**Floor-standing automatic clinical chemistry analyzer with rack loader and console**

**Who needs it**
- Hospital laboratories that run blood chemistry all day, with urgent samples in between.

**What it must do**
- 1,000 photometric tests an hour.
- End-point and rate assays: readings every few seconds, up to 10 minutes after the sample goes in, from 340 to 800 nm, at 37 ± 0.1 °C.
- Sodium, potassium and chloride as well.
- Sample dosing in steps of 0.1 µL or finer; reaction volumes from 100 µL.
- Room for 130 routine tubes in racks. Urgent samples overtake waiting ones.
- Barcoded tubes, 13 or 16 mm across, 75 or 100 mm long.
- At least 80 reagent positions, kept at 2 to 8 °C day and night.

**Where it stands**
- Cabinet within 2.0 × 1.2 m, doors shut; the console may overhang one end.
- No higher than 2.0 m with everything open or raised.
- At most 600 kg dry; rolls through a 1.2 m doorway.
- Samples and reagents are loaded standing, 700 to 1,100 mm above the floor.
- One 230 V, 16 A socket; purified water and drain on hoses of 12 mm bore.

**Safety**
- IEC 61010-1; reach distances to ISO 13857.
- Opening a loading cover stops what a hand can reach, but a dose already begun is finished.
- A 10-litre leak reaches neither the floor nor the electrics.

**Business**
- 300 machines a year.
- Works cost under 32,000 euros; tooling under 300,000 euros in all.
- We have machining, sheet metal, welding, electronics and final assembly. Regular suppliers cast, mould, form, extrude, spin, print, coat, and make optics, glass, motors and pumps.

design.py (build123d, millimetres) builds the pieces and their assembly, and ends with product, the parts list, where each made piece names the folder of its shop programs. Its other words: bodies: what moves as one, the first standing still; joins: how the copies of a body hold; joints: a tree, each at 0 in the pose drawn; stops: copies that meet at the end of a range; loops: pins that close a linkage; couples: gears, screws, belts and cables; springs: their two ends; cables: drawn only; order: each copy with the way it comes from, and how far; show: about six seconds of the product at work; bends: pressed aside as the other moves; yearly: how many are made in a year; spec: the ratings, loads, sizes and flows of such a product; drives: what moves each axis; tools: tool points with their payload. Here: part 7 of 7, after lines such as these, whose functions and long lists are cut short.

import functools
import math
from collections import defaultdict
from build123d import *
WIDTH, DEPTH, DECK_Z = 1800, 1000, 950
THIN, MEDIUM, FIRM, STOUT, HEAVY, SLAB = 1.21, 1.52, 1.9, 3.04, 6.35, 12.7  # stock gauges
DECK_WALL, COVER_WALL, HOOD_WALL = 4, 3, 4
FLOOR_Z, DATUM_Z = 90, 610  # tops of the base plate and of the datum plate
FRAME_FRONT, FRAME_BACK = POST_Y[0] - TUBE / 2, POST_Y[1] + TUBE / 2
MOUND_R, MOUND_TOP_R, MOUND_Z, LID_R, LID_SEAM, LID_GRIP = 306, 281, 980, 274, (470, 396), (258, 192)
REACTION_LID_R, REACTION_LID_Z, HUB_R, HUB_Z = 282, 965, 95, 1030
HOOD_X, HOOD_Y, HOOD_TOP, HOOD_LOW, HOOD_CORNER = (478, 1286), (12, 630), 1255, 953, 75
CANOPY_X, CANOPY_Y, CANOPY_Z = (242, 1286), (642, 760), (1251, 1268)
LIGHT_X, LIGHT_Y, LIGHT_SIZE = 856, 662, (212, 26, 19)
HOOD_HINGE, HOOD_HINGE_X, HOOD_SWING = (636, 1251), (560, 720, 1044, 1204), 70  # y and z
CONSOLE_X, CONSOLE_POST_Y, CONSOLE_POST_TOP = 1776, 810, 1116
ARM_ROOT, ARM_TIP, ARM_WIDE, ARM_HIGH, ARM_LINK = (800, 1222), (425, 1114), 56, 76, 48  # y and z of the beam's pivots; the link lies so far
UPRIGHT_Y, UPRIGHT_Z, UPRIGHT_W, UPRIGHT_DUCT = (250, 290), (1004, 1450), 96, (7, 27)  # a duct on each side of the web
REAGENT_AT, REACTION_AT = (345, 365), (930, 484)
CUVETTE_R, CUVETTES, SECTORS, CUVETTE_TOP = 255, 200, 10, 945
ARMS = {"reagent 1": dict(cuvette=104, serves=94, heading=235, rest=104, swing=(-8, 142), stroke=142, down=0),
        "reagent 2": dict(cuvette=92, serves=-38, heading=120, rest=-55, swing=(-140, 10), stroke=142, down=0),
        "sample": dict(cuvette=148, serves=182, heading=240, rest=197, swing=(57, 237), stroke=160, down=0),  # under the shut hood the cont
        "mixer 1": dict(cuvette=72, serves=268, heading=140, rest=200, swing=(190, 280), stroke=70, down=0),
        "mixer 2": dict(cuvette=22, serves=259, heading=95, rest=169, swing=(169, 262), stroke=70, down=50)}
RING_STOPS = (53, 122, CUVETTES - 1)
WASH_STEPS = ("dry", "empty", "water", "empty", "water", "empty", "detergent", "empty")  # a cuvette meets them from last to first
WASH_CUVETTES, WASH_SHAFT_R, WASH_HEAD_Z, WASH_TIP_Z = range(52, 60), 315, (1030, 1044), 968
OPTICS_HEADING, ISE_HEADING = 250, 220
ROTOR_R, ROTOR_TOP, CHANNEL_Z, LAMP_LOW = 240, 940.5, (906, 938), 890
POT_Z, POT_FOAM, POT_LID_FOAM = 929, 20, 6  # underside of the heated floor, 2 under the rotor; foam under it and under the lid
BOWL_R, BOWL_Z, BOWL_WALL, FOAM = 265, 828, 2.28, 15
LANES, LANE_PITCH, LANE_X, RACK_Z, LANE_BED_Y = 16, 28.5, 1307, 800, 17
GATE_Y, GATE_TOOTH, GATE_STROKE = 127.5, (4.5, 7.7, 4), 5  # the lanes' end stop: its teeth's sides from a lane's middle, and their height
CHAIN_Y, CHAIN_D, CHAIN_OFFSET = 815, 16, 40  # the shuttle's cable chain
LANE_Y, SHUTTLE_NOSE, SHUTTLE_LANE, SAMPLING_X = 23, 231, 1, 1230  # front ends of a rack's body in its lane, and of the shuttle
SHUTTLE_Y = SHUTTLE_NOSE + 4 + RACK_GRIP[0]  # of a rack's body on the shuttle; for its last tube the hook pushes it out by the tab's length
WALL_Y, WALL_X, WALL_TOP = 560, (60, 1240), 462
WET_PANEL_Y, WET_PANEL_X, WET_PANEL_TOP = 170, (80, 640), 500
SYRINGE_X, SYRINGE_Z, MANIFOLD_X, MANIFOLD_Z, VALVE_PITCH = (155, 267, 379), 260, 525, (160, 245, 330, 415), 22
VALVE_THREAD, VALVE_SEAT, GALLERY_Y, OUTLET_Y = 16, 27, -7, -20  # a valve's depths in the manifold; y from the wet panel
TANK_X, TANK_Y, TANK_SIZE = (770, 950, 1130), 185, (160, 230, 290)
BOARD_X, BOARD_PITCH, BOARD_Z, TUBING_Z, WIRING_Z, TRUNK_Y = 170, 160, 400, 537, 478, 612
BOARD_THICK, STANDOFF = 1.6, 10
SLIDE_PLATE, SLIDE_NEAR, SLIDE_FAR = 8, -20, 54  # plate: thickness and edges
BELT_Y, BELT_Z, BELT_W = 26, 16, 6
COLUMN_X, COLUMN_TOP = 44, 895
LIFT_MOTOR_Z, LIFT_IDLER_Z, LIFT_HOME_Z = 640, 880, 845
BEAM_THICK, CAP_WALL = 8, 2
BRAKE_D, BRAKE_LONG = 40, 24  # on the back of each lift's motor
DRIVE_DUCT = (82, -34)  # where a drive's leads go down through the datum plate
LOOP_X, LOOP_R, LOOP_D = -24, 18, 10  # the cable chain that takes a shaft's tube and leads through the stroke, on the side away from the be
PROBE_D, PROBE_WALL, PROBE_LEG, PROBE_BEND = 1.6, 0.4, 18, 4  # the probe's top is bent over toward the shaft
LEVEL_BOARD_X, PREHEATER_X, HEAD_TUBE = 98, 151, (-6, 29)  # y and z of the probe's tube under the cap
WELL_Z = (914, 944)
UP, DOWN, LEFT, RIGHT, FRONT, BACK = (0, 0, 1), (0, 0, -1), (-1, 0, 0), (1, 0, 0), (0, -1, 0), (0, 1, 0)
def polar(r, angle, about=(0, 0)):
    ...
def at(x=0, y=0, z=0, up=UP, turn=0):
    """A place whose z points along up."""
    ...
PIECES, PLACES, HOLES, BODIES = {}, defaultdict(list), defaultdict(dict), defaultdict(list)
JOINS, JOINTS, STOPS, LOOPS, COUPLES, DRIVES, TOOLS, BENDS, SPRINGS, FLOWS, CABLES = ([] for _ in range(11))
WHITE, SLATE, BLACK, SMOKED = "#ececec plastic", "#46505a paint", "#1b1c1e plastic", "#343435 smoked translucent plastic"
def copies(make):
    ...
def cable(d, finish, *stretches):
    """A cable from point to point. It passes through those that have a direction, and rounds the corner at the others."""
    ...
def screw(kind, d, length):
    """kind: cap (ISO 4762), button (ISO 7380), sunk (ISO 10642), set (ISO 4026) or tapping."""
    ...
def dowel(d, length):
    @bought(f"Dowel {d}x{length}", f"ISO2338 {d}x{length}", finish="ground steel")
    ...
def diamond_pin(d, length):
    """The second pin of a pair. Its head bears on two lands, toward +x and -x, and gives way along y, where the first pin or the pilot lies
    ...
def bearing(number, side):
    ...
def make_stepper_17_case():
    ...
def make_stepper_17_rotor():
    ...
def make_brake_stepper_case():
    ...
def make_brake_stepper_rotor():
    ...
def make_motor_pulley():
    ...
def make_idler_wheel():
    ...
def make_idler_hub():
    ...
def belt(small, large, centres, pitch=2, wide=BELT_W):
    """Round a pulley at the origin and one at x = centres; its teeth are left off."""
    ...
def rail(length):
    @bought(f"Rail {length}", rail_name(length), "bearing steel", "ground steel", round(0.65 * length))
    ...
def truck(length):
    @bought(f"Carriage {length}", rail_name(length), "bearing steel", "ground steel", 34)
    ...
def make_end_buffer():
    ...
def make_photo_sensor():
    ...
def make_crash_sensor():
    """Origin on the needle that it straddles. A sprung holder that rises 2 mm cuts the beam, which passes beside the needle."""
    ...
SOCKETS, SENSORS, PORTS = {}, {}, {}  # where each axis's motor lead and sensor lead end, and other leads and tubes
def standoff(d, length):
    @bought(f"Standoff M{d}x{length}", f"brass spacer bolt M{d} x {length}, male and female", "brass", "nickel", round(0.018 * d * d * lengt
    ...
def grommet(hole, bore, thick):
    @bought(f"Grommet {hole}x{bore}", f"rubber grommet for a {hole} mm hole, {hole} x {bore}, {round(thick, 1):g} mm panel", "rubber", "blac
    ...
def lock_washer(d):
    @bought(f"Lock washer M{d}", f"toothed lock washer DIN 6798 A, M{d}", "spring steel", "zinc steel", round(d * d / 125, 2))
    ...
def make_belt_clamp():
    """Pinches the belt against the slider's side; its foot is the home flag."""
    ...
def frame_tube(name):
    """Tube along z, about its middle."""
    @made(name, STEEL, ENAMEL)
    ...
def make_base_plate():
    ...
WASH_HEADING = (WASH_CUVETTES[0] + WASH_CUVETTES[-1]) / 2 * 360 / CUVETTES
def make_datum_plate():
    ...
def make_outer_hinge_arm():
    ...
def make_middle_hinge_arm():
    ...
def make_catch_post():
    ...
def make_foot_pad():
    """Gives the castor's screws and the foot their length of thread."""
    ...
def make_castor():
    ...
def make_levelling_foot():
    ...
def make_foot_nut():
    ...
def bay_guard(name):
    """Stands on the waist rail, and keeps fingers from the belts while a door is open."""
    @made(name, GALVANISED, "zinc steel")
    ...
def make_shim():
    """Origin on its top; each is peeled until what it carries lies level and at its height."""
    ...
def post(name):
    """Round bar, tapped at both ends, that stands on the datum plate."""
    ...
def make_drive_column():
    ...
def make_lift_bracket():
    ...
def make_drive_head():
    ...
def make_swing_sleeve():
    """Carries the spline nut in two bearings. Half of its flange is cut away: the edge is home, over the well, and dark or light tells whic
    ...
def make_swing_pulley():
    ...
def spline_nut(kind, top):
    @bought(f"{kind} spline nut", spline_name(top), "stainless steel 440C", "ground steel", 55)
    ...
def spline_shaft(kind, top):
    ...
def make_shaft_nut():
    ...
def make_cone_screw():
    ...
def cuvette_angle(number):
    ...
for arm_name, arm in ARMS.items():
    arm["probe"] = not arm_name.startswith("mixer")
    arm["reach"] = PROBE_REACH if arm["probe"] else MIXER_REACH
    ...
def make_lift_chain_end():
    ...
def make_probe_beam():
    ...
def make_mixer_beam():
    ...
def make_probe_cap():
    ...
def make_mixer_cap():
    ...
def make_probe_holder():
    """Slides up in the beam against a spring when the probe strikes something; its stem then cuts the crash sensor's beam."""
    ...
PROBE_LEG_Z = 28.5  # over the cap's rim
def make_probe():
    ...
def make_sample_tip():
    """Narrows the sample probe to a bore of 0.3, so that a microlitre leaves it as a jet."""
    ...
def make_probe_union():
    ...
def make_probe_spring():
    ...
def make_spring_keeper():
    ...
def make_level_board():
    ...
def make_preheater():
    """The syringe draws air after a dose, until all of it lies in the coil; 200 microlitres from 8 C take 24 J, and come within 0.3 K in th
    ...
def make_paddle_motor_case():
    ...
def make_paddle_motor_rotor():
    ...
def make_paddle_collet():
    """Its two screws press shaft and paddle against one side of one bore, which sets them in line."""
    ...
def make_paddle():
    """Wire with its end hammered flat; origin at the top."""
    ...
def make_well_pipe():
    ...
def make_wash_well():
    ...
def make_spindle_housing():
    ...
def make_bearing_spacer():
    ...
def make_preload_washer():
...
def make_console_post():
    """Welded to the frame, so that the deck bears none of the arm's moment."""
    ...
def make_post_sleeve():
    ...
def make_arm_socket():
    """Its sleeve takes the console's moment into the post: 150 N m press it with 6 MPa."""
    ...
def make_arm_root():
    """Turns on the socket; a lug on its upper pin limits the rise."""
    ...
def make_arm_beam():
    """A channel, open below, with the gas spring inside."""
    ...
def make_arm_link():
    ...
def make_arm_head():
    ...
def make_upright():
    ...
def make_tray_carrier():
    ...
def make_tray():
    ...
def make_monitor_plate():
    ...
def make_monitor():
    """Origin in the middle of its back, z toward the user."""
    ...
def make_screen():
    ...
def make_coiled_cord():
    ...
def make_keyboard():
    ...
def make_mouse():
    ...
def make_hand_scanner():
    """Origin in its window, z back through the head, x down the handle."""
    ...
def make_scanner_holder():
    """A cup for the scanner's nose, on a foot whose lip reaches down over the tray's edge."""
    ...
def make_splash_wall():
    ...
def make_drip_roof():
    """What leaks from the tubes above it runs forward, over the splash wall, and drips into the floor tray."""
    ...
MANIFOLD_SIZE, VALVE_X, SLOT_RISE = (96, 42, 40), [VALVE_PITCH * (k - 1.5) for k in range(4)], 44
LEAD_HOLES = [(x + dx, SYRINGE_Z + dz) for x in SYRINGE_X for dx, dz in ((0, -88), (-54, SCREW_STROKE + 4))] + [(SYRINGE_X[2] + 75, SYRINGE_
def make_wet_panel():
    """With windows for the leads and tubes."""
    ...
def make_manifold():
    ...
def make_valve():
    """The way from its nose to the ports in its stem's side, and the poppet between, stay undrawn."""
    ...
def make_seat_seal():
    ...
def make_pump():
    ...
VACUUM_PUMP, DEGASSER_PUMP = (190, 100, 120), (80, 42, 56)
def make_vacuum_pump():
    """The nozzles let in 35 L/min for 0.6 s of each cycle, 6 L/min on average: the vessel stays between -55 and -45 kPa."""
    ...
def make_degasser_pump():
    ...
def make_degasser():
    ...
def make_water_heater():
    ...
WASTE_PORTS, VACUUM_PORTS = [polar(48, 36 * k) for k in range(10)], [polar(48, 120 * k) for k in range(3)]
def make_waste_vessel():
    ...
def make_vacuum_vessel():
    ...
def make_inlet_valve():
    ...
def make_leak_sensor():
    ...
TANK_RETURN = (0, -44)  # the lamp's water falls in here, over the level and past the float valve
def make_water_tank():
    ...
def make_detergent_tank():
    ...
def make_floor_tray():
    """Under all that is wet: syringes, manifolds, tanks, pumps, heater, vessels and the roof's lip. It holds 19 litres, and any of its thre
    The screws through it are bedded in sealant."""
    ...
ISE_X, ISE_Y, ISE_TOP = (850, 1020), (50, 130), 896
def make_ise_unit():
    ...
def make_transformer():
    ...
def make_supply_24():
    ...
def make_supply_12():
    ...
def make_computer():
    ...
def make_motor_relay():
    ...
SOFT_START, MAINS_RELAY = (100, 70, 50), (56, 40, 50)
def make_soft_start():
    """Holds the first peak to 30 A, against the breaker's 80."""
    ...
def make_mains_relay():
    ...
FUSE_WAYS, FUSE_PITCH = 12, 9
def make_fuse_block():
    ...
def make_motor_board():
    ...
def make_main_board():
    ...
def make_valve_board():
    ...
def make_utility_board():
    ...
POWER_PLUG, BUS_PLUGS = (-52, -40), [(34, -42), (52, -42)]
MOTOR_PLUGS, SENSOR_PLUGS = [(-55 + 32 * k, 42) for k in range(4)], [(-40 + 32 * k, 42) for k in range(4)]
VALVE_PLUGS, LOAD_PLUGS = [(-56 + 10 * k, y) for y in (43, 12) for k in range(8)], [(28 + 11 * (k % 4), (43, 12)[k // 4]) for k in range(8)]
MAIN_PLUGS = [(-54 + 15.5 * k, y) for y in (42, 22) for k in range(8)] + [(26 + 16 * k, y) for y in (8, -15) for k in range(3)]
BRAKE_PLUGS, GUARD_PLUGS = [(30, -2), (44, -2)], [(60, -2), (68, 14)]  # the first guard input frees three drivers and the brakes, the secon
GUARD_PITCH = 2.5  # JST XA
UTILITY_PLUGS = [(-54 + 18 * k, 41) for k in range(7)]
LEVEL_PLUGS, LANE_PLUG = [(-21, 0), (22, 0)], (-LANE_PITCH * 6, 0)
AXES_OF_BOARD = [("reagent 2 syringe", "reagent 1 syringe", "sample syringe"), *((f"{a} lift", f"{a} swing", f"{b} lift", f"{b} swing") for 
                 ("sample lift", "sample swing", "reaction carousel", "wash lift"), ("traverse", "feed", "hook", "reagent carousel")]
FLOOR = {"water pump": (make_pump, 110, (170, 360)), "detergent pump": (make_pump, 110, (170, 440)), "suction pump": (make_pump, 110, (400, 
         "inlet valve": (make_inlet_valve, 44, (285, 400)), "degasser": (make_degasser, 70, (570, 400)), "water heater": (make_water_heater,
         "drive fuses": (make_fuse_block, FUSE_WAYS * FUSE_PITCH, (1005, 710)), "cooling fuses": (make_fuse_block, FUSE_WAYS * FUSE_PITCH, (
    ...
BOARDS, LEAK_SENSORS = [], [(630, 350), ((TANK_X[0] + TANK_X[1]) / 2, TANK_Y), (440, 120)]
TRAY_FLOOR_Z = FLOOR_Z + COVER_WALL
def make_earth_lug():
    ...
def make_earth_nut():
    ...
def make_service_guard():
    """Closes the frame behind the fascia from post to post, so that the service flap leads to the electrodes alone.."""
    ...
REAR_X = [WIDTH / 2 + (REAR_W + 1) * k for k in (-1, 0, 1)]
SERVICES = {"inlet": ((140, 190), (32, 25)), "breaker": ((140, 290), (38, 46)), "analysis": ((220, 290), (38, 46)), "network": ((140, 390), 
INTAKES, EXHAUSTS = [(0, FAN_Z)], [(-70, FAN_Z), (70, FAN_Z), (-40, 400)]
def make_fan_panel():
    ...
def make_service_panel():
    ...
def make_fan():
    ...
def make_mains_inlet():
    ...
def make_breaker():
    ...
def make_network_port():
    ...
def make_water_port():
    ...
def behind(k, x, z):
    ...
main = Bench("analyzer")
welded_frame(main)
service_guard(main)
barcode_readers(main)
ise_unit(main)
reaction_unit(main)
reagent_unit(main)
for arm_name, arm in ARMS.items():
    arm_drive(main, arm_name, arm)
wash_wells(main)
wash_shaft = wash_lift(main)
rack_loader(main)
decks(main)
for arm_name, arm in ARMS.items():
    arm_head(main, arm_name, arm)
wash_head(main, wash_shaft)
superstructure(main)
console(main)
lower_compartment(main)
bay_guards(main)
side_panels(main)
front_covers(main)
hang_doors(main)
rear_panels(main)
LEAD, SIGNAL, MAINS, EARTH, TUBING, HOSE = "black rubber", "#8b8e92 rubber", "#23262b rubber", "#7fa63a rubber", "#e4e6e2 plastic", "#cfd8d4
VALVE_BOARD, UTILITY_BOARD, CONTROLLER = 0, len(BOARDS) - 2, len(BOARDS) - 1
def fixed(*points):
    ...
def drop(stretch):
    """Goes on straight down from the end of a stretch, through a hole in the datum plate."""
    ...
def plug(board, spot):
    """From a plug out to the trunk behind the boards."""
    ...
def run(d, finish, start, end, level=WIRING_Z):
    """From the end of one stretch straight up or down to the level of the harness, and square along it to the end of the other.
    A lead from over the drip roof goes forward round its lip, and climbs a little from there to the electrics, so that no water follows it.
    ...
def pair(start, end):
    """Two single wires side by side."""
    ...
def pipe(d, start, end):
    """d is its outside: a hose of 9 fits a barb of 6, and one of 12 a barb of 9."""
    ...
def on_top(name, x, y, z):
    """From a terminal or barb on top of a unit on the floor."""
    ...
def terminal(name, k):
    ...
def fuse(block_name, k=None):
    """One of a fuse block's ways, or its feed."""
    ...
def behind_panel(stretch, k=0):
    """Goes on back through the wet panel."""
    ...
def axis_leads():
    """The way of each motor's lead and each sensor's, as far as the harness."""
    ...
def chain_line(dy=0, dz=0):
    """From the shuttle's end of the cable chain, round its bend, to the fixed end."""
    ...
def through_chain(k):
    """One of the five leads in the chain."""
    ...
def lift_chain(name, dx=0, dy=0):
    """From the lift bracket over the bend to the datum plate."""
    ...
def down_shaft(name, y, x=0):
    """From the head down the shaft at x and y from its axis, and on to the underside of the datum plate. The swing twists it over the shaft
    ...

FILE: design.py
def harness():
    ways = axis_leads()
    for board, axes in enumerate(AXES_OF_BOARD, 1):
        for name, motor_plug, sensor_plug in zip(axes, MOTOR_PLUGS, SENSOR_PLUGS):
            run(4, LEAD, ways[name][0], plug(board, motor_plug))
            run(3, SIGNAL, ways[name][1], plug(board, sensor_plug))
        for name, brake_plug in zip((name for name in ARMS if name + " lift" in axes), BRAKE_PLUGS):
            x, y = COLUMN_X + SLIDE_PLATE + 48 + BRAKE_LONG / 2, DRIVE_DUCT[1]
            run(2.5, LEAD, ARMS[name]["drive"].through("frame", (x, BELT_Y - BRAKE_D / 2, LIFT_MOTOR_Z), (x, y + 10, LIFT_MOTOR_Z), (DRIVE_DUCT[0] + 5, y + 9, LIFT_MOTOR_Z - 8), (DRIVE_DUCT[0] + 5, y + 9, DATUM_Z - 20)), plug(board, brake_plug))
    cable(CHAIN_D, BLACK, chain_line())
    lid = main.shifted(at(*REAGENT_AT, turn=LID_SWITCH_HEADING))
    guarded, (x, z) = len(AXES_OF_BOARD), FLAP_SWITCH
    pair(drop(lid.through("frame", (BOWL_R + 5, 10, MOUND_Z - 7), (BOWL_R + 5, 17, MOUND_Z - 7), (BOWL_R + 15, 17, MOUND_Z - 8.5), (BOWL_R + 21, 17, DECK_Z + 8), (BOWL_R + 21, 17, DECK_Z - 40))),
         plug(guarded, GUARD_PLUGS[1]))  # the lid's switch stops the reagent tray
    flap = lambda side: drop(fixed((x + side, FRAME_FRONT + 8, z), (x + side, 64, z), (x - 44, 64, z)))
    urgent = lambda side: PORTS["urgent switch"].through("frame", (URGENT_LEAD_X - URGENT_SWITCH_X + side, 0, -6)) + fixed(
        (URGENT_LEAD_X + side, -20, z), *((URGENT_LEAD_X + side - back, 187 + side, level) for back, level in ((0, z), (0, DATUM_Z + 30), (44, DATUM_Z + 30))))
    pin = lambda side: plug(guarded, (GUARD_PLUGS[0][0] + side * GUARD_PITCH / 2, GUARD_PLUGS[0][1]))
    for start, end in ((flap(-0.9), pin(-1)), (urgent(-0.9), flap(0.9)), (urgent(0.9), pin(1))):  # the two flaps' switches, in series, stop the shuttle
        run(1.4, SIGNAL, start, end)
    for board in range(1, guarded):  # these axes lie under the hood alone: links close the inputs
        for x, y in GUARD_PLUGS:
            cable(1.4, SIGNAL, BOARDS[board].through("frame", (x - GUARD_PITCH / 2, y, 0.5), (x - 6, y, 28), (x + 6, y, 28), (x + GUARD_PITCH / 2, y, 0.5)))
    inputs, loads = (plug(CONTROLLER, spot) for spot in MAIN_PLUGS), (plug(VALVE_BOARD, spot) for spot in LOAD_PLUGS)
    outlets = []
    for row, z in enumerate(MANIFOLD_Z):
        for k, dx in enumerate(VALVE_X):
            x, front = MANIFOLD_X + dx, WET_PANEL_Y - MANIFOLD_SIZE[1]
            run(2.5, LEAD, behind_panel(fixed((x, front - 44, z), (x, front - 58, z), (x + 10, front - 58, z + SLOT_RISE)), row), plug(VALVE_BOARD, VALVE_PLUGS[4 * row + k]))
            outlets.append(behind_panel(fixed((x, WET_PANEL_Y + OUTLET_Y, z + MANIFOLD_SIZE[2] / 2 + 10), (x, WET_PANEL_Y + OUTLET_Y, z + SLOT_RISE)), row))
    side = WET_PANEL_X[1] + 22  # their hoses go round the panel's edge
    inlets = [fixed((MANIFOLD_X + MANIFOLD_SIZE[0] / 2 + 22, WET_PANEL_Y + GALLERY_Y, z), (side, WET_PANEL_Y + GALLERY_Y, z), (side, WET_PANEL_Y + 120 - 14 * row, z)) for row, z in enumerate(MANIFOLD_Z)]
    water, detergent, vacuum = iter(outlets[:8]), iter(outlets[8:12]), outlets[12:]  # two manifolds of warm water, one of detergent and one of vacuum
    mixer_water, rinse_water = next(water), next(water)
    sump, *drains = (on_top("waste vessel", *spot, 242) for spot in WASTE_PORTS[:-1])  # the last port is its vent
    waste, standby = iter(drains), (fuse("cooling", k) for k in range(FUSE_WAYS))

    # Arms: tube and leads go down the hollow shaft, turn up under its foot, and pass through the lift's chain
    for name, arm in ARMS.items():
        body, reach, top, head = name + " shaft", arm["reach"], 1 + BEAM_THICK, arm["head"]
        down = functools.partial(down_shaft, name)
        cable(LOOP_D, BLACK, lift_chain(name))
        if arm["probe"]:
            flush, dose = PORTS[name + " syringe"]
            x, y, z = dose[0][1]
            window = SYRINGE_Z + 211
            tube = head.through(body, (reach - PROBE_LEG - 5, 0, PROBE_LEG_Z, LEFT), (reach - 42, *HEAD_TUBE, LEFT), (14, *HEAD_TUBE))
            pipe(2, tube + down(-1.6), behind_panel(dose[:1] + fixed((x, y, window + 2))))
            pipe(3, next(water), behind_panel(flush[:1] + fixed((x, y - 44, flush[0][1][2]), (x - 24, y - 44, window))))
            level = lambda k: (LEVEL_BOARD_X + LEVEL_PLUGS[k][0], 0)
            run(2.5, SIGNAL, head.through(body, (*level(0), top + 5), (*level(0), 28), (50, 6, 28), (14, 6, 28)) + down(1.4), next(inputs))
            for d, y, z, end in ((1, 5, 29, (reach - 9, 0.8, PROBE_LEG_Z)), (2, 8, 25, (reach - 7, 4.5, 25))):  # to the probe, and to its crash sensor
                cable(d, SIGNAL, head.through(body, (*level(1), top + 5), (*level(1), z), (PREHEATER_X - 15, y, z), (reach - 13, y, z), end))
            if name != "sample":
                way = next(standby)
                for side in (-1, 1):  # its two wires pass the cap's boss on either side
                    wire = head.through(body, (PREHEATER_X - 13, HEAD_TUBE[0] + 3 * side, 32), (PREHEATER_X - 36, 6 * side, 32), (14, 6 * side, 32))
                    run(1.2, LEAD, wire + down(0, 2.2 * side), fixed(*((point[0] + side, *point[1:]) for _, point in way)))
        else:
            run(2.5, LEAD, head.through(body, (reach - 8, 0, 28), (reach - 30, 6, 28), (14, 6, 28)) + down(0), next(loads))
    for arm in ARMS.values():
        x, y = arm["well"]
        for supply in (next(water), next(detergent)) if arm["probe"] else (mixer_water,):
            pipe(3, drop(fixed((x, y + 9, WELL_Z[1] - 8), (x, y + 23, WELL_Z[1] - 8))), supply)
        pipe(12, fixed((x, y, DATUM_Z - SLAB - 15)), next(waste))

    # Wash station: the drying tip shares its valve with the last nozzle that empties, and each overflow tube is teed into its neighbour's suction
    wash, suction = main.shifted(at(*REACTION_AT, turn=WASH_HEADING)), iter(vacuum)
    sources = {"dry": vacuum[0], "water": rinse_water, "detergent": next(detergent)}
    for k, ((x, y), step) in enumerate(zip(NOZZLES, WASH_STEPS)):
        core = polar(4.3 * bool(k), 360 / 7 * k)
        arch = wash.through("wash lift", (x, y, NOZZLE_TOP + (k in FILLING), UP)) + wash.through("frame", (150, y / 2, 1150 + 3 * k, LEFT), (*core, HUB_Z, DOWN), (*core, DATUM_Z - 30))
        pipe(3, arch, sources.get(step) or next(suction))
    for k in FILLING:
        x, y = plan_of(over_cuvette(k, OVERFLOW_SET + OVERFLOW_JOG), 0, 0)
        cable(2, TUBING, wash.through("wash lift", (x, y, NOZZLE_TOP, UP), (NOZZLES[k - 1][0] - 5, NOZZLES[k - 1][1], NOZZLE_TOP + 24, (-0.3, -0.3, 1))))

    # Water, detergent and waste
    rear = lambda name, deep, out=50: main.shifted(behind(0, *SERVICES[name][0])).through("frame", (0, 0, -deep), (0, 0, -deep - out))
    tank = lambda k, dx, dz=38: fixed(*((TANK_X[k] + dx, TANK_Y - 62 - 14 * (not dx), FLOOR_Z + COVER_WALL + TANK_SIZE[2] + dz + rise) for rise in (0, 20)))
    pump = lambda name, side: on_top(name + " pump", 35, 12 * side, 82)
    draws = lambda name, long, wide, high: on_top(name + " pump", 0.3 * long, -wide / 4, high + 12)
    past_wall = lambda name, x: rear(name, 28, 70) + fixed(*((x, y, SERVICES[name][0][1]) for y in (800, WALL_Y - 60)))  # low along the left side, clear of all that is live
    suck, degasser = lambda k: on_top("vacuum vessel", *VACUUM_PORTS[k], 242), lambda *barb: on_top("degasser", *barb, 232)
    for start, end in ((past_wall("water", 20), on_top("inlet valve", -17, 0, 42)), (on_top("inlet valve", 17, 0, 42), tank(0, -12)), (tank(0, 12), pump("water", -1)),
                       (pump("water", 1), on_top("water heater", -22, 0, 212)), (on_top("water heater", 22, 0, 212), degasser(18, 0)), (degasser(0, 18), draws("degasser", *DEGASSER_PUMP)),
                       (suck(2), draws("vacuum", *VACUUM_PUMP)),
                       (tank(1, 12), tank(2, -12)), (tank(2, 12), pump("detergent", -1)), (suck(0), pump("suction", -1)), (pump("suction", 1), next(waste)), (sump, pump("waste", -1)), (pump("waste", 1), past_wall("drain", 40))):
        pipe(9, start, end)
    pipe(12, drop(fixed(*((REAGENT_AT[0] + DRAIN_AT[0], REAGENT_AT[1] + DRAIN_AT[1], z) for z in (BOWL_Z - 28, BOWL_Z - 50)))), next(waste))
    for source, inlet in zip((degasser(-18, 0), degasser(-18, 0), pump("detergent", 1), suck(1)), inlets):
        pipe(9, source, inlet)
    lamp_return = fixed(*((TANK_X[0] + TANK_RETURN[0], TANK_Y + TANK_RETURN[1], TRAY_FLOOR_Z + TANK_SIZE[2] + 38 + rise) for rise in (0, 20)))
    for port, tee in zip(PORTS["lamp house"], (pump("water", 1), lamp_return)):  # teed in before the heater, and back to the tank's open return
        pipe(3, drop(port), tee)
    ise = lambda x: drop(fixed((ISE_X[0] + x, ISE_Y[1], DATUM_Z + 50), (ISE_X[0] + x, ISE_Y[1] + 30, DATUM_Z + 50)))
    pipe(9, ise(20), next(waste))

    # Loads of the valve board
    for name in ("water", "detergent", "suction", "waste"):
        run(3.5, LEAD, on_top(name + " pump", -45, 0, 54), next(loads))
    optics = main.shifted(at(*REACTION_AT, turn=OPTICS_HEADING))
    for d, angle in ((4, 12), (2.5, -12)):
        run(d, LEAD, drop(optics.through("frame", *((*polar(CUVETTE_R + 13, angle), z) for z in (CHANNEL_Z[0] + 2, 860)))), next(loads))

    # Loads and inputs of the utility board
    air = lambda name, long, wide, high: on_top(name + " pump", -0.4 * long, 0, 0.1 * high + 0.7 * wide)
    coil = lambda name: on_top(name + " relay", 0, -12, MAINS_RELAY[2])
    pot = lambda x, y, z: drop(optics.through("frame", (x, y, z), (x, y, 860)))
    for (d, finish, start), spot in zip(((4, LEAD, air("vacuum", *VACUUM_PUMP)), (4, LEAD, pot(LAMP_X + 4, -LAMP_HOUSE[1] - 2, POT_Z - 1.5)), (3, LEAD, air("degasser", *DEGASSER_PUMP)), (3, LEAD, coil("lamp")), (3, LEAD, coil("heater")),
                                         (2.5, SIGNAL, pot(*THERMOPILE_AT, POT_Z - 10)), (2.5, SIGNAL, on_top("vacuum vessel", 0, 0, 230))), UTILITY_PLUGS):
        run(d, finish, start, plug(UTILITY_BOARD, spot))
    # Inputs and outputs of the main board
    run(3, SIGNAL, drop(optics.through("frame", (*DETECTOR_LEAD, OPTICS_FLOOR + 4), (*DETECTOR_LEAD, 942), (DETECTOR_LEAD[0] - 44, 88, 942))), next(inputs))
    x, z = LANE_MIDDLE + LANE_PLUG[0], LANE_LIGHT_Z - 1
    run(3, SIGNAL, fixed((x, FRAME_FRONT - STANDOFF, z), (x, 70, z)), next(inputs))
    x = LIGHT_X - 80
    pair(drop(fixed((x + 5, LIGHT_Y, CANOPY_Z[1] + 3), (x, LIGHT_Y, CANOPY_Z[1] + 3), (x, LIGHT_Y, 1238), (x, CANOPY_DUCT[1], 1238), (*CANOPY_DUCT, 1238))), next(inputs))
    pair(drop(fixed((HOOD_SWITCH_X, HOOD_Y[0] + 27, DECK_Z + 3), (*SWITCH_DUCT, DECK_Z + 9))), next(inputs))
    run(3, SIGNAL, on_top("relay", 0, 12, 56), next(inputs))
    for reader in READERS:
        run(3, SIGNAL, drop(main.shifted(reader).through("frame", (22, 14, 30), (46, 20, 30))), next(inputs))
    run(4, SIGNAL, ise(45), next(inputs))
    run(5, SIGNAL, terminal("computer", 2), next(inputs))
    for start in (*(tank(k, 0, 26) for k in range(3)), on_top("waste vessel", 0, 0, 230)):
        run(2.5, SIGNAL, start, next(inputs))
    run(3, LEAD, on_top("inlet valve", 0, 0, 58), next(inputs))
    run(3, LEAD, fixed((LANE_MIDDLE, GATE_Y, GATE_LOW - GATE_STROKE - 40), (LANE_MIDDLE, GATE_Y, 680)), next(inputs))
    leaks = next(inputs)
    for spot in LEAK_SENSORS:
        run(2.5, SIGNAL, fixed(*((*spot, TRAY_FLOOR_Z + z) for z in (10, 30))), leaks)
    gauge = PORTS["sample syringe gauge"][:1]
    run(2.5, SIGNAL, behind_panel(gauge + fixed((LEAD_HOLES[-1][0], *gauge[0][1][1:]))), next(inputs))
    x = SHUTTLE_X + LANE_PITCH
    run(2.5, SIGNAL, main.through("feed", (x + 5, SHUTTLE_NOSE + 8, RACK_Z + 14), (x + 17, SHUTTLE_NOSE + 8, RACK_Z + 14), (x + 17, 500, RACK_Z + 14), (x + 17, 620, 750, BACK)) + through_chain(4), next(inputs))
    eye = wash.shifted(over_cuvette(0, z=NOZZLE_KEEPER_Z + MEDIUM + 3))
    run(2, SIGNAL, drop(eye.through("wash lift", (5, -5.5, 0, FRONT)) + fixed((WASH_DUCT[0], WASH_DUCT[1] - 30, NOZZLE_TOP + 20, BACK), (*WASH_DUCT, DECK_Z + 50, DOWN), (*WASH_DUCT, DECK_Z - 20))), next(inputs))
    for board in range(len(BOARDS) - 1):
        a, b = (BOARDS[board + k].through("frame", (*BUS_PLUGS[k], 0.5), (*BUS_PLUGS[k], 26)) for k in (0, 1))
        cable(3, SIGNAL, a, b[::-1])

    # Supply
    low, winding = 270, lambda k: on_top("transformer", 13 * k - 42, 0, 134)
    breaker = lambda dz, name="breaker": main.shifted(behind(0, *SERVICES[name][0])).through("frame", (0, dz, -56), (0, dz, -96))
    pole = lambda name, side: on_top(name, side * 18, 8, MAINS_RELAY[2])
    cable(7, MAINS, rear("inlet", 46), breaker(-12)[::-1])
    run(7, MAINS, breaker(12), pole("soft start", -1), 380)
    run(7, MAINS, pole("soft start", 1), winding(0), low + 20)
    for dx, name in ((-5, "frame"), (5, "panel")):
        cable(3, EARTH, main.shifted(behind(0, *SERVICES["inlet"][0])).through("frame", (dx, -8, -46), (dx, -8, -76)), PORTS[name + " earth"][::-1])
    for k, name in enumerate(("cooling supply", "computer"), 1):
        run(7, MAINS, terminal(name, 0), winding(k), low + 20)
    run(7, MAINS, winding(3), breaker(-12, "analysis"), 350)
    for start in (terminal("drive supply", 0), pole("lamp relay", -1), pole("heater relay", -1)):
        run(7, MAINS, start, breaker(12, "analysis"), 380)
    run(7, MAINS, pole("lamp relay", 1), terminal("lamp supply", 0), low - 40)
    run(7, MAINS, pole("heater relay", 1), on_top("water heater", 0, 50, 186))
    run(7, LEAD, terminal("drive supply", 5), on_top("relay", -10, 0, 66), low - 40)
    run(7, LEAD, on_top("relay", 10, 0, 66), fuse("drive"), low - 40)
    run(7, LEAD, terminal("cooling supply", 5), fuse("cooling"), low - 40)
    run(5, LEAD, terminal("drive supply", 7), terminal("cooling supply", 3), low - 40)  # joins their negatives
    for board in range(len(BOARDS)):
        run(5, LEAD, next(standby) if board in (VALVE_BOARD, UTILITY_BOARD, CONTROLLER) else fuse("drive", board), plug(board, POWER_PLUG), low)
    for k in range(4):
        cooler = main.shifted(at(*REAGENT_AT, turn=45 + 90 * k))
        run(4, LEAD, drop(cooler.through("frame", (COOLER_R + 45, 0, BOWL_Z - 76), (COOLER_R + 66, 0, BOWL_Z - 76))), next(standby))
    for fans in ([(k, *spot) for k in (1, 2) for spot in INTAKES], [(0, *spot) for spot in EXHAUSTS]):
        way = next(standby)
        for k, x, z in fans:
            x += REAR_X[k]
            start = fixed((x + 30, FRAME_BACK - 38, z - 55), (x + 30, FRAME_BACK - 72, z - 55))
            run(3, LEAD, drop(start) if z > DATUM_Z and x < WALL_X[1] else start, way, WIRING_Z if z > DATUM_Z else low)
    run(3, LEAD, drop(optics.through("frame", (LAMP_X - 2, 0, BEAM_Z), (LAMP_X - 22, 0, BEAM_Z))), terminal("lamp supply", 6))
    run(5, SIGNAL, rear("network", 34), terminal("computer", 4))

    # Monitor: up beside the post, under the arm and through the upright
    for side, start in ((-1, next(standby)), (1, terminal("computer", 6))):
        x, duct, y, lean = CONSOLE_X + 4 * side, CONSOLE_X + side * sum(UPRIGHT_DUCT) / 2, sum(UPRIGHT_Y) / 2, (0, *polar(-1, ARM_DIP))
        under = lambda part: (x, *polar(-part * ARM_SPAN, ARM_DIP, (ARM_ROOT[0], ARM_ROOT[1] - ARM_LINK - 13)), lean)
        way = [*fixed((CONSOLE_DUCT[0] + 4 * side, CHAIN_Y + 80, 800), (CONSOLE_DUCT[0] + 4 * side, CHAIN_Y + 80, 880), (CONSOLE_DUCT[0], CONSOLE_DUCT[1] + 4 * side, 880), (CONSOLE_DUCT[0], CONSOLE_DUCT[1] + 4 * side, DECK_Z + 60, UP)), *main.through("console link", under(0.2), under(0.85)),
               *main.through("console head", (duct, UPRIGHT_Y[1] + 60, UPRIGHT_Z[0] + 36, FRONT), (duct, y, UPRIGHT_Z[0] + 36), (duct, y, UPRIGHT_Z[1] + 22), (duct, UPRIGHT_Y[0] - 40, UPRIGHT_Z[1] + 22))]
        run(5, LEAD if side < 0 else SIGNAL, start, way[::-1], WIRING_Z - 30)


harness()


if __name__ == "__main__":
    assembly = Compound(children=[
        *copies(frame_tube("Base rail")),  # Base rail
        *copies(frame_tube("Base cross rail")),  # Base cross rail
        *copies(make_base_plate),  # Base plate
        *copies(frame_tube("Front post")),  # Front post
        *copies(frame_tube("Rack post")),  # Rack post
        *copies(frame_tube("Rear post")),  # Rear post
        *copies(frame_tube("Long waist rail")),  # Long waist rail
        *copies(frame_tube("Short waist rail")),  # Short waist rail
        *copies(frame_tube("Fascia rail")),  # Fascia rail
        *copies(frame_tube("Waist cross rail")),  # Waist cross rail
        *copies(frame_tube("Lane arm")),  # Lane arm
        *copies(frame_tube("Lane rail")),  # Lane rail
        *copies(frame_tube("Front top rail")),  # Front top rail
        *copies(frame_tube("Rear top rail")),  # Rear top rail
        *copies(frame_tube("Rack top rail")),  # Rack top rail
        *copies(frame_tube("Left top cross rail")),  # Left top cross rail
        *copies(frame_tube("Middle top cross rail")),  # Middle top cross rail
        *copies(frame_tube("Right top cross rail")),  # Right top cross rail
        *copies(make_outer_hinge_arm),  # Outer hinge arm
        *copies(make_catch_post),  # Catch post
        *copies(make_middle_hinge_arm),  # Middle hinge arm
        *copies(make_short_canopy_post),  # Short canopy post
        *copies(make_console_post),  # Console post
        *copies(make_foot_pad),  # Foot pad
        *copies(make_castor),  # Castor
        *copies(screw("cap", 8, 16)),  # Cap screw M8x16
        *copies(make_foot_nut),  # Foot nut
        *copies(make_levelling_foot),  # Levelling foot
        *copies(make_datum_plate),  # Datum plate
        *copies(screw("cap", 4, 20)),  # Cap screw M4x20
        *copies(post("Bowl post")),  # Bowl post
        *copies(screw("cap", 6, 25)),  # Cap screw M6x25
        *copies(make_barcode_reader),  # Barcode reader
        *copies(screw("button", 5, 16)),  # Button screw M5x16
        *copies(make_ise_unit),  # ISE unit
        *copies(make_spindle_housing),  # Spindle housing
        *copies(bearing("7205", "outer")),  # Bearing 7205 outer ring
        *copies(bearing("7205", "inner")),  # Bearing 7205 inner ring
        *copies(make_bearing_spacer),  # Bearing spacer
        *copies(make_reaction_spindle),  # Reaction spindle
        *copies(make_preload_spring),  # Preload spring
        *copies(make_preload_washer),  # Preload washer
        *copies(screw("cap", 3, 12)),  # Cap screw M3x12
        *copies(screw("cap", 6, 20)),  # Cap screw M6x20
        *copies(make_motor_bracket),  # Motor bracket
        *copies(make_stepper_23_case),  # Stepper 23 case
        *copies(make_stepper_23_rotor),  # Stepper 23 rotor
        *copies(screw("cap", 4, 10)),  # Cap screw M4x10
        *copies(make_carousel_motor_pulley),  # Carousel motor pulley
        *copies(screw("set", 4, 6)),  # Set screw M4x6
        *copies(screw("cap", 6, 12)),  # Cap screw M6x12
        *copies(make_carousel_pulley),  # Carousel pulley
        *copies(screw("set", 6, 12)),  # Set screw M6x12
        *copies(belt(20, 160, 158.1, 3, 9)),  # Belt 3M 615
        *copies(make_reaction_code_disc),  # Reaction code disc
        *copies(screw("cap", 4, 8)),  # Cap screw M4x8
        *copies(standoff(3, 25)),  # Standoff M3x25
        *copies(make_photo_sensor),  # Photo sensor
        *copies(screw("cap", 3, 8)),  # Cap screw M3x8
        *copies(post("Ring post")),  # Ring post
        *copies(make_heating_ring),  # Heating ring
        *copies(make_ring_heater),  # Ring heater

        *copies(make_ring_lagging),  # Ring lagging
        *copies(screw("sunk", 3, 12)),  # Sunk screw M3x12
        *copies(post("Photometer post")),  # Photometer post
        *copies(make_photometer_body),  # Photometer body
        *copies(make_slit),  # Slit
        *copies(make_lens),  # Lens
        *copies(make_aperture),  # Aperture
        *copies(make_grating),  # Grating
        *copies(make_light_trap),  # Light trap
        *copies(make_detector_board),  # Detector board
        *copies(screw("cap", 3, 6)),  # Cap screw M3x6
        *copies(make_fold_mirror),  # Fold mirror
        *copies(screw("sunk", 4, 16)),  # Sunk screw M4x16
        *copies(make_photometer_lid),  # Photometer lid
        *copies(grommet(8, 5, 1.52)),  # Grommet 8x5
        *copies(post("Lamp post")),  # Lamp post
        *copies(make_lamp_house),  # Lamp house
        *copies(make_tube_fitting),  # Tube fitting
        *copies(make_lamp),  # Lamp
        *copies(screw("cap", 4, 30)),  # Cap screw M4x30
        *copies(make_reaction_rotor),  # Reaction rotor
        *copies(screw("cap", 5, 16)),  # Cap screw M5x16
        *copies(make_tube_duct),  # Tube duct
        *copies(make_cuvette_sector),  # Cuvette sector
        *copies(make_cuvette_segment),  # Cuvette segment
        *copies(make_thumb_screw),  # Thumb screw
        *copies(make_reagent_spindle),  # Reagent spindle
        *copies(make_reagent_code_disc),  # Reagent code disc
        *copies(make_cold_bowl),  # Cold bowl
        *copies(make_drain_spigot),  # Drain spigot
        *copies(make_scan_window),  # Scan window
        *copies(make_seal_boss),  # Seal boss
        *copies(screw("button", 4, 12)),  # Button screw M4x12
        *copies(make_lip_seal),  # Lip seal
        *copies(make_bowl_floor_foam),  # Bowl floor foam
        *copies(make_cooler),  # Cooler
        *copies(screw("button", 4, 10)),  # Button screw M4x10
        *copies(make_bowl_lagging),  # Bowl lagging
        *copies(make_tray_plate),  # Tray plate
        *copies(make_tray_sector),  # Tray sector
        *copies(screw("button", 4, 6)),  # Button screw M4x6
        *copies(make_reagent_bottle),  # Reagent bottle
        *copies(make_drive_column),  # Drive column
        *copies(rail(210)),  # Rail 210
        *copies(truck(210)),  # Carriage 210
        *copies(make_end_buffer),  # End buffer
        *copies(make_brake_stepper_case),  # Brake stepper case
        *copies(make_brake_stepper_rotor),  # Brake stepper rotor
        *copies(make_motor_pulley),  # Motor pulley
        *copies(screw("set", 3, 5)),  # Set screw M3x5
        *copies(make_idler_hub),  # Idler hub
        *copies(make_idler_wheel),  # Idler wheel
        *copies(make_lift_bracket),  # Lift bracket
        *copies(make_belt_clamp),  # Belt clamp
        *copies(screw("cap", 3, 10)),  # Cap screw M3x10
        *copies(belt(20, 20, 240)),  # Belt 2M 520
        *copies(bearing("6800", "outer")),  # Bearing 6800 outer ring
        *copies(bearing("6800", "inner")),  # Bearing 6800 inner ring
        *copies(dowel(3, 10)),  # Dowel 3x10
        *copies(diamond_pin(3, 10)),  # Diamond pin 3x10
        *copies(make_drive_head),  # Drive head
        *copies(bearing("6805", "outer")),  # Bearing 6805 outer ring
        *copies(bearing("6805", "inner")),  # Bearing 6805 inner ring
        *copies(make_swing_sleeve),  # Swing sleeve
        *copies(make_swing_pulley),  # Swing pulley
        *copies(make_stepper_17_case),  # Stepper 17 case
        *copies(make_stepper_17_rotor),  # Stepper 17 rotor
        *copies(belt(20, 80, 87.9)),  # Belt 2M 280
        *copies(screw("cap", 4, 16)),  # Cap screw M4x16
        *copies(spline_nut("Probe", 1134)),  # Probe spline nut
        *copies(spline_shaft("Probe", 1134)),  # Probe spline shaft
        *copies(screw("set", 4, 8)),  # Set screw M4x8
        *copies(make_shaft_nut),  # Shaft nut
        *copies(spline_nut("Mixer", 1058)),  # Mixer spline nut
        *copies(spline_shaft("Mixer", 1058)),  # Mixer spline shaft
        *copies(make_well_pipe),  # Well pipe
        *copies(make_wash_well),  # Wash well
        *copies(post("Wash post")),  # Wash post
        *copies(make_wash_frame),  # Wash frame
        *copies(rail(110)),  # Rail 110
        *copies(truck(110)),  # Carriage 110
        *copies(make_nut_block),  # Nut block
        *copies(make_screw_flag),  # Screw flag
        *copies(screw_motor(8, "nut")),  # Lead 8 motor nut
        *copies(screw_motor(8, "case")),  # Lead 8 motor case
        *copies(screw_motor(8, "screw")),  # Lead 8 motor screw
        *copies(diamond_pin(2, 10)),  # Diamond pin 2x10
        *copies(make_wash_shaft),  # Wash shaft
        *copies(screw("cap", 4, 12)),  # Cap screw M4x12
        *copies(make_traverse_plate),  # Traverse plate
        *copies(rail(560)),  # Rail 560
        *copies(truck(560)),  # Carriage 560
        *copies(make_slider),  # Slider
        *copies(belt(20, 20, 570)),  # Belt 2M 1180
        *copies(screw("sunk", 4, 12)),  # Sunk screw M4x12
        *copies(make_shuttle_riser),  # Shuttle riser
        *copies(make_chain_trough),  # Chain trough
        *copies(screw("button", 3, 8)),  # Button screw M3x8
        *copies(make_chain_end),  # Chain end
        *copies(make_feed_plate),  # Feed plate
        *copies(rail(260)),  # Rail 260
        *copies(truck(260)),  # Carriage 260
        *copies(belt(20, 20, 280)),  # Belt 2M 600
        *copies(make_chain_bracket),  # Chain bracket
        *copies(make_hook_plate),  # Hook plate
        *copies(rail(295)),  # Rail 295
        *copies(truck(295)),  # Carriage 295
        *copies(belt(20, 20, 320)),  # Belt 2M 680
        *copies(make_hook),  # Hook
        *copies(screw("button", 4, 8)),  # Button screw M4x8
        *copies(standoff(4, 35)),  # Standoff M4x35
        *copies(make_shuttle_bed),  # Shuttle bed
        *copies(screw("button", 4, 16)),  # Button screw M4x16
        *copies(make_rack_sensor),  # Rack sensor
        *copies(make_rack),  # Rack
        *copies(make_long_sample_tube),  # Long sample tube
        *copies(make_gate_solenoid_case),  # Gate solenoid case
        *copies(make_gate_solenoid_plunger),  # Gate solenoid plunger
        *copies(make_lane_gate),  # Lane gate
        *copies(make_lane_bed),  # Lane bed
        *copies(make_lane_detent),  # Lane detent
        *copies(make_urgent_rack),  # Urgent rack
        *copies(make_sample_tube),  # Sample tube
        *copies(post("Deck post")),  # Deck post
        *copies(make_deck_tape),  # Deck tape
        *copies(make_deck),  # Deck
        *copies(make_lid_switch),  # Lid switch
        *copies(make_rack_deck),  # Rack deck
        *copies(screw("sunk", 4, 10)),  # Sunk screw M4x10
        *copies(make_shaft_collar),  # Shaft collar
        *copies(make_lid_stop),  # Lid stop
        *copies(make_lid_key),  # Lid key
        *copies(make_reaction_lid),  # Reaction lid
        *copies(make_lid_hatch),  # Lid hatch
        *copies(make_insert),  # Insert
        *copies(make_reagent_cover),  # Reagent cover
        *copies(make_cover_foam),  # Cover foam
        *copies(make_guard_stop),  # Guard stop
        *copies(screw("sunk", 3, 8)),  # Sunk screw M3x8
        *copies(make_reagent_lid),  # Reagent lid
        *copies(make_lid_foam),  # Lid foam
        *copies(make_switch_magnet),  # Switch magnet
        *copies(make_lid_grip),  # Lid grip
        *copies(make_probe_beam),  # Probe beam
        *copies(make_probe_holder),  # Probe holder
        *copies(make_probe_spring),  # Probe spring
        *copies(make_spring_keeper),  # Spring keeper
        *copies(make_crash_sensor),  # Crash sensor
        *copies(screw("cap", 2, 4)),  # Cap screw M2x4
        *copies(make_probe),  # Probe
        *copies(make_probe_union),  # Probe union
        *copies(make_level_board),  # Level board
        *copies(make_preheater),  # Preheater
        *copies(grommet(8, 6.5, 3)),  # Grommet 8x6.5
        *copies(make_probe_cap),  # Probe cap
        *copies(screw("tapping", 2.9, 16)),  # Tapping screw 2.9x16
        *copies(make_cone_screw),  # Cone screw
        *copies(make_sample_tip),  # Sample tip
        *copies(make_mixer_beam),  # Mixer beam
        *copies(make_paddle_motor_case),  # Paddle motor case
        *copies(make_paddle_motor_rotor),  # Paddle motor rotor
        *copies(screw("cap", 2, 10)),  # Cap screw M2x10
        *copies(make_paddle_collet),  # Paddle collet
        *copies(screw("set", 2, 2)),  # Set screw M2x2
        *copies(make_paddle),  # Paddle
        *copies(make_mixer_cap),  # Mixer cap
        *copies(make_wash_head),  # Wash head
        *copies(make_overflow_tube),  # Overflow tube
        *copies(dowel(2, 16)),  # Dowel 2x16
        *copies(make_wash_nozzle),  # Wash nozzle
        *copies(make_nozzle_collar),  # Nozzle collar
        *copies(make_nozzle_spring),  # Nozzle spring
        *copies(standoff(3, 14)),  # Standoff M3x14
        *copies(make_nozzle_keeper),  # Nozzle keeper
        *copies(make_nozzle_key),  # Nozzle key
        *copies(make_drying_tip),  # Drying tip
        *copies(post("Long canopy post")),  # Long canopy post
        *copies(make_canopy),  # Canopy
        *copies(make_light_strip),  # Light strip
        *copies(make_light_bar),  # Light bar
        *copies(make_guard),  # Guard
        *copies(make_hood_hinge_frame_leaf),  # Hood hinge frame leaf
        *copies(make_hood_hinge_hood_leaf),  # Hood hinge hood leaf
        *copies(screw("button", 5, 12)),  # Button screw M5x12
        *copies(screw("sunk", 6, 30)),  # Sunk screw M6x30
        *copies(make_hood_pad),  # Hood pad
        *copies(make_hood),  # Hood
        *copies(make_hinge_rail),  # Hinge rail
        *copies(make_hood_handle),  # Hood handle
        *copies(make_magnet),  # Magnet
        *copies(make_strut_boss),  # Strut boss
        *copies(make_hood_switch),  # Hood switch
        *copies(make_gas_spring_rod),  # Gas spring rod
        *copies(make_gas_spring_tube),  # Gas spring tube
        *copies(make_shoulder_screw),  # Shoulder screw
        *copies(make_rear_housing),  # Rear housing
        *copies(make_left_cheek),  # Left cheek
        *copies(make_right_cheek),  # Right cheek
        *copies(make_shoulder),  # Shoulder
        *copies(make_shoulder_cap),  # Shoulder cap
        *copies(make_post_sleeve),  # Post sleeve
        *copies(make_arm_socket),  # Arm socket
        *copies(make_arm_root),  # Arm root
        *copies(make_arm_beam),  # Arm beam
        *copies(make_arm_link),  # Arm link
        *copies(make_arm_head),  # Arm head
        *copies(screw("set", 8, 8)),  # Set screw M8x8
        *copies(make_upright),  # Upright
        *copies(grommet(12, 8, 4)),  # Grommet 12x8
        *copies(make_tray_carrier),  # Tray carrier
        *copies(screw("button", 6, 20)),  # Button screw M6x20
        *copies(standoff(4, 20)),  # Standoff M4x20
        *copies(make_tray),  # Tray
        *copies(make_scanner_holder),  # Scanner holder
        *copies(make_monitor),  # Monitor
        *copies(make_screen),  # Screen
        *copies(make_monitor_plate),  # Monitor plate
        *copies(standoff(6, 30)),  # Standoff M6x30
        *copies(make_coiled_cord),  # Coiled cord
        *copies(screw("cap", 6, 50)),  # Cap screw M6x50
        *copies(make_keyboard),  # Keyboard
        *copies(make_mouse),  # Mouse
        *copies(make_hand_scanner),  # Hand scanner
        *copies(make_splash_wall),  # Splash wall
        *copies(standoff(3, 10)),  # Standoff M3x10
        *copies(make_valve_board),  # Valve board
        *copies(screw("button", 3, 6)),  # Button screw M3x6
        *copies(make_motor_board),  # Motor board
        *copies(make_main_board),  # Main board
        *copies(screw("cap", 5, 8)),  # Cap screw M5x8
        *copies(standoff(4, 40)),  # Standoff M4x40
        *copies(make_drip_roof),  # Drip roof
        *copies(make_floor_tray),  # Floor tray
        *copies(make_pump),  # Pump
        *copies(make_inlet_valve),  # Inlet valve
        *copies(make_degasser),  # Degasser
        *copies(make_water_heater),  # Water heater
        *copies(make_waste_vessel),  # Waste vessel
        *copies(make_vacuum_vessel),  # Vacuum vessel
        *copies(make_leak_sensor),  # Leak sensor
        *copies(make_supply_24),  # Supply 24 V
        *copies(make_fuse_block),  # Fuse block
        *copies(make_motor_relay),  # Motor relay
        *copies(make_transformer),  # Transformer
        *copies(make_supply_12),  # Supply 12 V
        *copies(make_computer),  # Computer
        *copies(lock_washer(5)),  # Lock washer M5
        *copies(make_earth_lug),  # Earth lug
        *copies(make_wet_panel),  # Wet panel
        *copies(grommet(16, 12, 3.04)),  # Grommet 16x12
        *copies(make_syringe_frame),  # Syringe frame
        *copies(screw_motor(2, "nut")),  # Lead 2 motor nut
        *copies(screw_motor(2, "case")),  # Lead 2 motor case
        *copies(screw_motor(2, "screw")),  # Lead 2 motor screw
        *copies(make_piston),  # Piston
        *copies(make_syringe_chamber),  # Syringe chamber
        *copies(make_piston_seal),  # Piston seal
        *copies(make_piston_guide),  # Piston guide
        *copies(make_blanking_plug),  # Blanking plug
        *copies(make_sample_piston),  # Sample piston
        *copies(make_sample_seal),  # Sample seal
        *copies(make_sample_guide),  # Sample guide
        *copies(make_pressure_sensor),  # Pressure sensor
        *copies(make_manifold),  # Manifold
        *copies(screw("cap", 3, 45)),  # Cap screw M3x45
        *copies(make_hose_fitting),  # Hose fitting
        *copies(make_valve),  # Valve
        *copies(make_water_tank),  # Water tank
        *copies(make_detergent_tank),  # Detergent tank
        *copies(bay_guard("Long bay guard")),  # Long bay guard
        *copies(bay_guard("Short bay guard")),  # Short bay guard
        *copies(make_side_panel),  # Side panel
        *copies(make_left_trim),  # Left trim
        *copies(make_trim_foot),  # Trim foot
        *copies(lock_washer(4)),  # Lock washer M4
        *copies(make_right_trim),  # Right trim
        *copies(make_fascia),  # Fascia
        *copies(make_flap_catch),  # Flap catch
        *copies(make_service_flap),  # Service flap
        *copies(standoff(4, 8)),  # Standoff M4x8
        *copies(make_rack_bezel),  # Rack bezel
        *copies(grommet(8, 4, 4)),  # Grommet 8x4
        *copies(grommet(6, 3.5, 4)),  # Grommet 6x3.5
        *copies(make_lane_board),  # Lane board
        *copies(make_lane_bar),  # Lane bar
        *copies(make_flap_switch),  # Flap switch
        *copies(make_flap_hinge_frame_leaf),  # Flap hinge frame leaf
        *copies(make_flap_hinge_flap_leaf),  # Flap hinge flap leaf
        *copies(make_rack_flap),  # Rack flap
        *copies(make_urgent_flap),  # Urgent flap
        *copies(make_hinge_pin),  # Hinge pin
        *copies(make_left_door),  # Left door
        *copies(make_door_liner),  # Door liner
        *copies(make_right_door),  # Right door
        *copies(make_rack_door),  # Rack door
        *copies(make_rack_door_liner),  # Rack door liner
        *copies(make_service_panel),  # Service panel
        *copies(make_fan),  # Fan
        *copies(make_mains_inlet),  # Mains inlet
        *copies(make_breaker),  # Breaker
        *copies(make_network_port),  # Network port
        *copies(make_water_port),  # Water port
        *copies(screw("button", 5, 10)),  # Button screw M5x10
        *copies(make_earth_nut),  # Earth nut
        *copies(make_fan_panel),  # Fan panel
        *copies(frame_tube("Deck rail")),  # Deck rail
        *copies(post("Pot post")),  # Pot post
        *copies(make_shim),  # Shim
        *copies(make_door_stay),  # Door stay
        *copies(make_stay_screw),  # Stay screw
        *copies(make_stay_washer),  # Stay washer
        *copies(make_lift_chain_end),  # Lift chain end
        *copies(make_pot_floor),  # Pot floor
        *copies(make_floor_heater),  # Floor heater
        *copies(make_pot_foam),  # Pot foam
        *copies(make_lamp_bung),  # Lamp bung
        *copies(make_thermopile),  # Thermopile
        *copies(make_pot_lid_foam),  # Pot lid foam
        *copies(make_condenser_lens),  # Condenser lens
        *copies(make_bar_magnet),  # Bar magnet
        *copies(make_rear_baffle),  # Rear baffle
        *copies(make_side_baffle),  # Side baffle
        *copies(make_sample_chamber),  # Sample chamber
        *copies(make_wide_washer),  # Wide washer
        *copies(make_fill_orifice),  # Fill orifice
        *copies(make_orifice_fitting),  # Orifice fitting
        *copies(make_lane_guard),  # Lane guard
        *copies(make_lane_cheek),  # Lane cheek
        *copies(make_service_guard),  # Service guard
        *copies(make_seat_seal),  # Seat seal
        *copies(make_vacuum_pump),  # Vacuum pump
        *copies(make_degasser_pump),  # Degasser pump
        *copies(make_soft_start),  # Soft start
        *copies(make_mains_relay),  # Mains relay
        *copies(make_utility_board),  # Utility board
        *copies(screw("set", 3, 12)),  # Set screw M3x12
        *copies(screw("cap", 5, 12)),  # Cap screw M5x12
    ])


def cycle():
    swing = lambda name, heading: {name + " swing": round(heading - ARMS[name]["rest"], 1)}
    serve = lambda *names: {joint: value for name in names for joint, value in swing(name, ARMS[name]["serves"]).items()}
    lift = lambda depth, *names: {name + " lift": ARMS[name]["down"] - depth for name in names}
    bottle = lambda name, number: {**swing(name, ARMS[name]["draws"]), "reagent carousel": round(ARMS[name]["bottle angle"] - number * BOTTLE_ANGLE, 1)}
    dose = lambda height, *names: {name + " syringe": height for name in names}
    sampler, mixers, pair = ARMS["sample"]["at"], ("mixer 1", "mixer 2"), ("reagent 1", "sample")
    over_tube = swing("sample", math.degrees(math.atan2(SAMPLING_AT[1] - sampler[1], SAMPLING_AT[0] - sampler[0])))
    ring_stop = lambda k: {"reaction carousel": round(cuvette_angle(RING_STOPS[k]), 1)}
    floor = WASH_TIP_Z - CUVETTE_TOP + 29
    wash = lambda depth, back: {"wash lift": -depth, **{f"nozzle {k + 1}": back for k in range(len(NOZZLES))}}
    moves = [({"hood": HOOD_SWING}, 0.9), ({**lift(0, "mixer 2"), **bottle("reagent 1", 10), **over_tube, **dose(50, *pair, "reagent 2"), "traverse": SAMPLING_X - SHUTTLE_X,
               "feed": round(SAMPLING_AT[1] - SHUTTLE_Y - TUBE_Y[3], 1)}, 1),
             ({**lift(130, *pair), **wash(floor, 0)}, 0.4), ({**dose(40, *pair), **wash(WASH_RAISED, WASH_RAISED - floor)}, 0.4), (wash(floor, 0), 0.1), ({**lift(0, *pair), **wash(0, 0)}, 0.4),
             ({**serve("reagent 1", *mixers), **bottle("reagent 2", -15), **ring_stop(0), "feed": 0}, 1),
             ({**lift(60, "reagent 1"), **lift(68, *mixers), **lift(130, "reagent 2"), "traverse": 0}, 0.4),
             ({**dose(50, "reagent 1"), **dose(40, "reagent 2"), **{name + " paddle": 1440 for name in mixers}}, 0.4), ({**lift(0, *ARMS), "lane gate": -GATE_STROKE}, 0.4),
             ({**{name + " swing": 0 for name in ("reagent 1", *mixers)}, **serve("reagent 2", "sample"), **ring_stop(1), "hook": LANE_Y - SHUTTLE_Y}, 0.9),
             ({**lift(60, *ARMS), "lane gate": 0}, 0.3), (dose(50, "reagent 2", "sample"), 0.4), (lift(0, "reagent 2", "sample"), 0.3), (ring_stop(2), 0.6)]
    return [{"move": move, "seconds": seconds} for move, seconds in moves]

product = {
    "name": "Clinical chemistry analyzer",
    "yearly": 300,
    "pieces": {name: PIECES[name] for name in PLACES},
    "bodies": BODIES,
    "joins": JOINS,
    "joints": JOINTS,
    "stops": STOPS,
    "loops": LOOPS,
    "couples": COUPLES,
    "drives": DRIVES,
    "tools": TOOLS,
    "bends": BENDS,
    "springs": SPRINGS,
    # Supply: 230 V 16 A from the inlet through the breaker, the inrush limiter and the 2.5 kVA transformer to the cooling supply and the computer, and through the analysis switch
    #   to the drive supply and two relays: the lamp supply's and the water heater's. The controller drops both in standby, with the water pump off, the tank low or a leak.
    # Drive rail 24 V 42 A: through the motor relay and a fuse block to five motor boards (four steppers of 2 A.17 A each, 5 A a board,
    #   fuses of 7.5 A). The hood switch lies in series with the relay's coil of 0.13 A, so raising the hood cuts the drives, and the five lifts' brakes fall in.
    #   A motor board's drivers also need their guard inputs closed. On the fifth board the two flaps' switches, in series, stop the shuttle's three axes, and the reagent lid's
    #   stops the reagent tray. Arms, syringes and ring lie behind fixed guards and the hood, and have links, so a dose that has begun is ended. The wash head is held by its screw.
    # Cooling rail 24 V 42 A, always on: through a fuse block to four coolers of 3 A (fuses of 5 A), five fans of 0.25 A, two preheaters of 1.25 A, the monitor's 1 A (2 A),
    #   the main board (3 A) and the valve board (16 valves of 0.1 A, four pumps of 0.6 A, two paddle motors of 0.1 A, ring heater 5 A and its thermistor; 15 A),
    #   and the utility board (vacuum pump 2.5 A, floor heater 2.5 A, degasser pump 0.25 A, two relay coils of 0.08 A, the rotor's thermopile and the vacuum vessel's float; 7.5 A): 35 A in all.
    # Main board, 24 V and 5 V 1.5 A: three level boards with the probes' crash sensors, the wash head's crash sensor, detector board, lane board, light strip, two readers,
    #   rack sensor, pressure sensor, ISE unit, four floats, three leak sensors, inlet valve 0.25 A, gate solenoid 0.33 A, computer; CAN to the other boards.
    # Lamp rail 12 V 4 A: the lamp, 1.7 A.
    "cables": CABLES,
    "order": main.steps,
    "show": cycle(),
    "spec": {"grams": 530000, "volts": 230, "watts": 2500, "hot": {"Ring heater-1": 40, "Floor heater-1": 40, "Water heater-1": 40, "Preheater-1": 37, "Preheater-2": 37}, "flows": FLOWS},
}
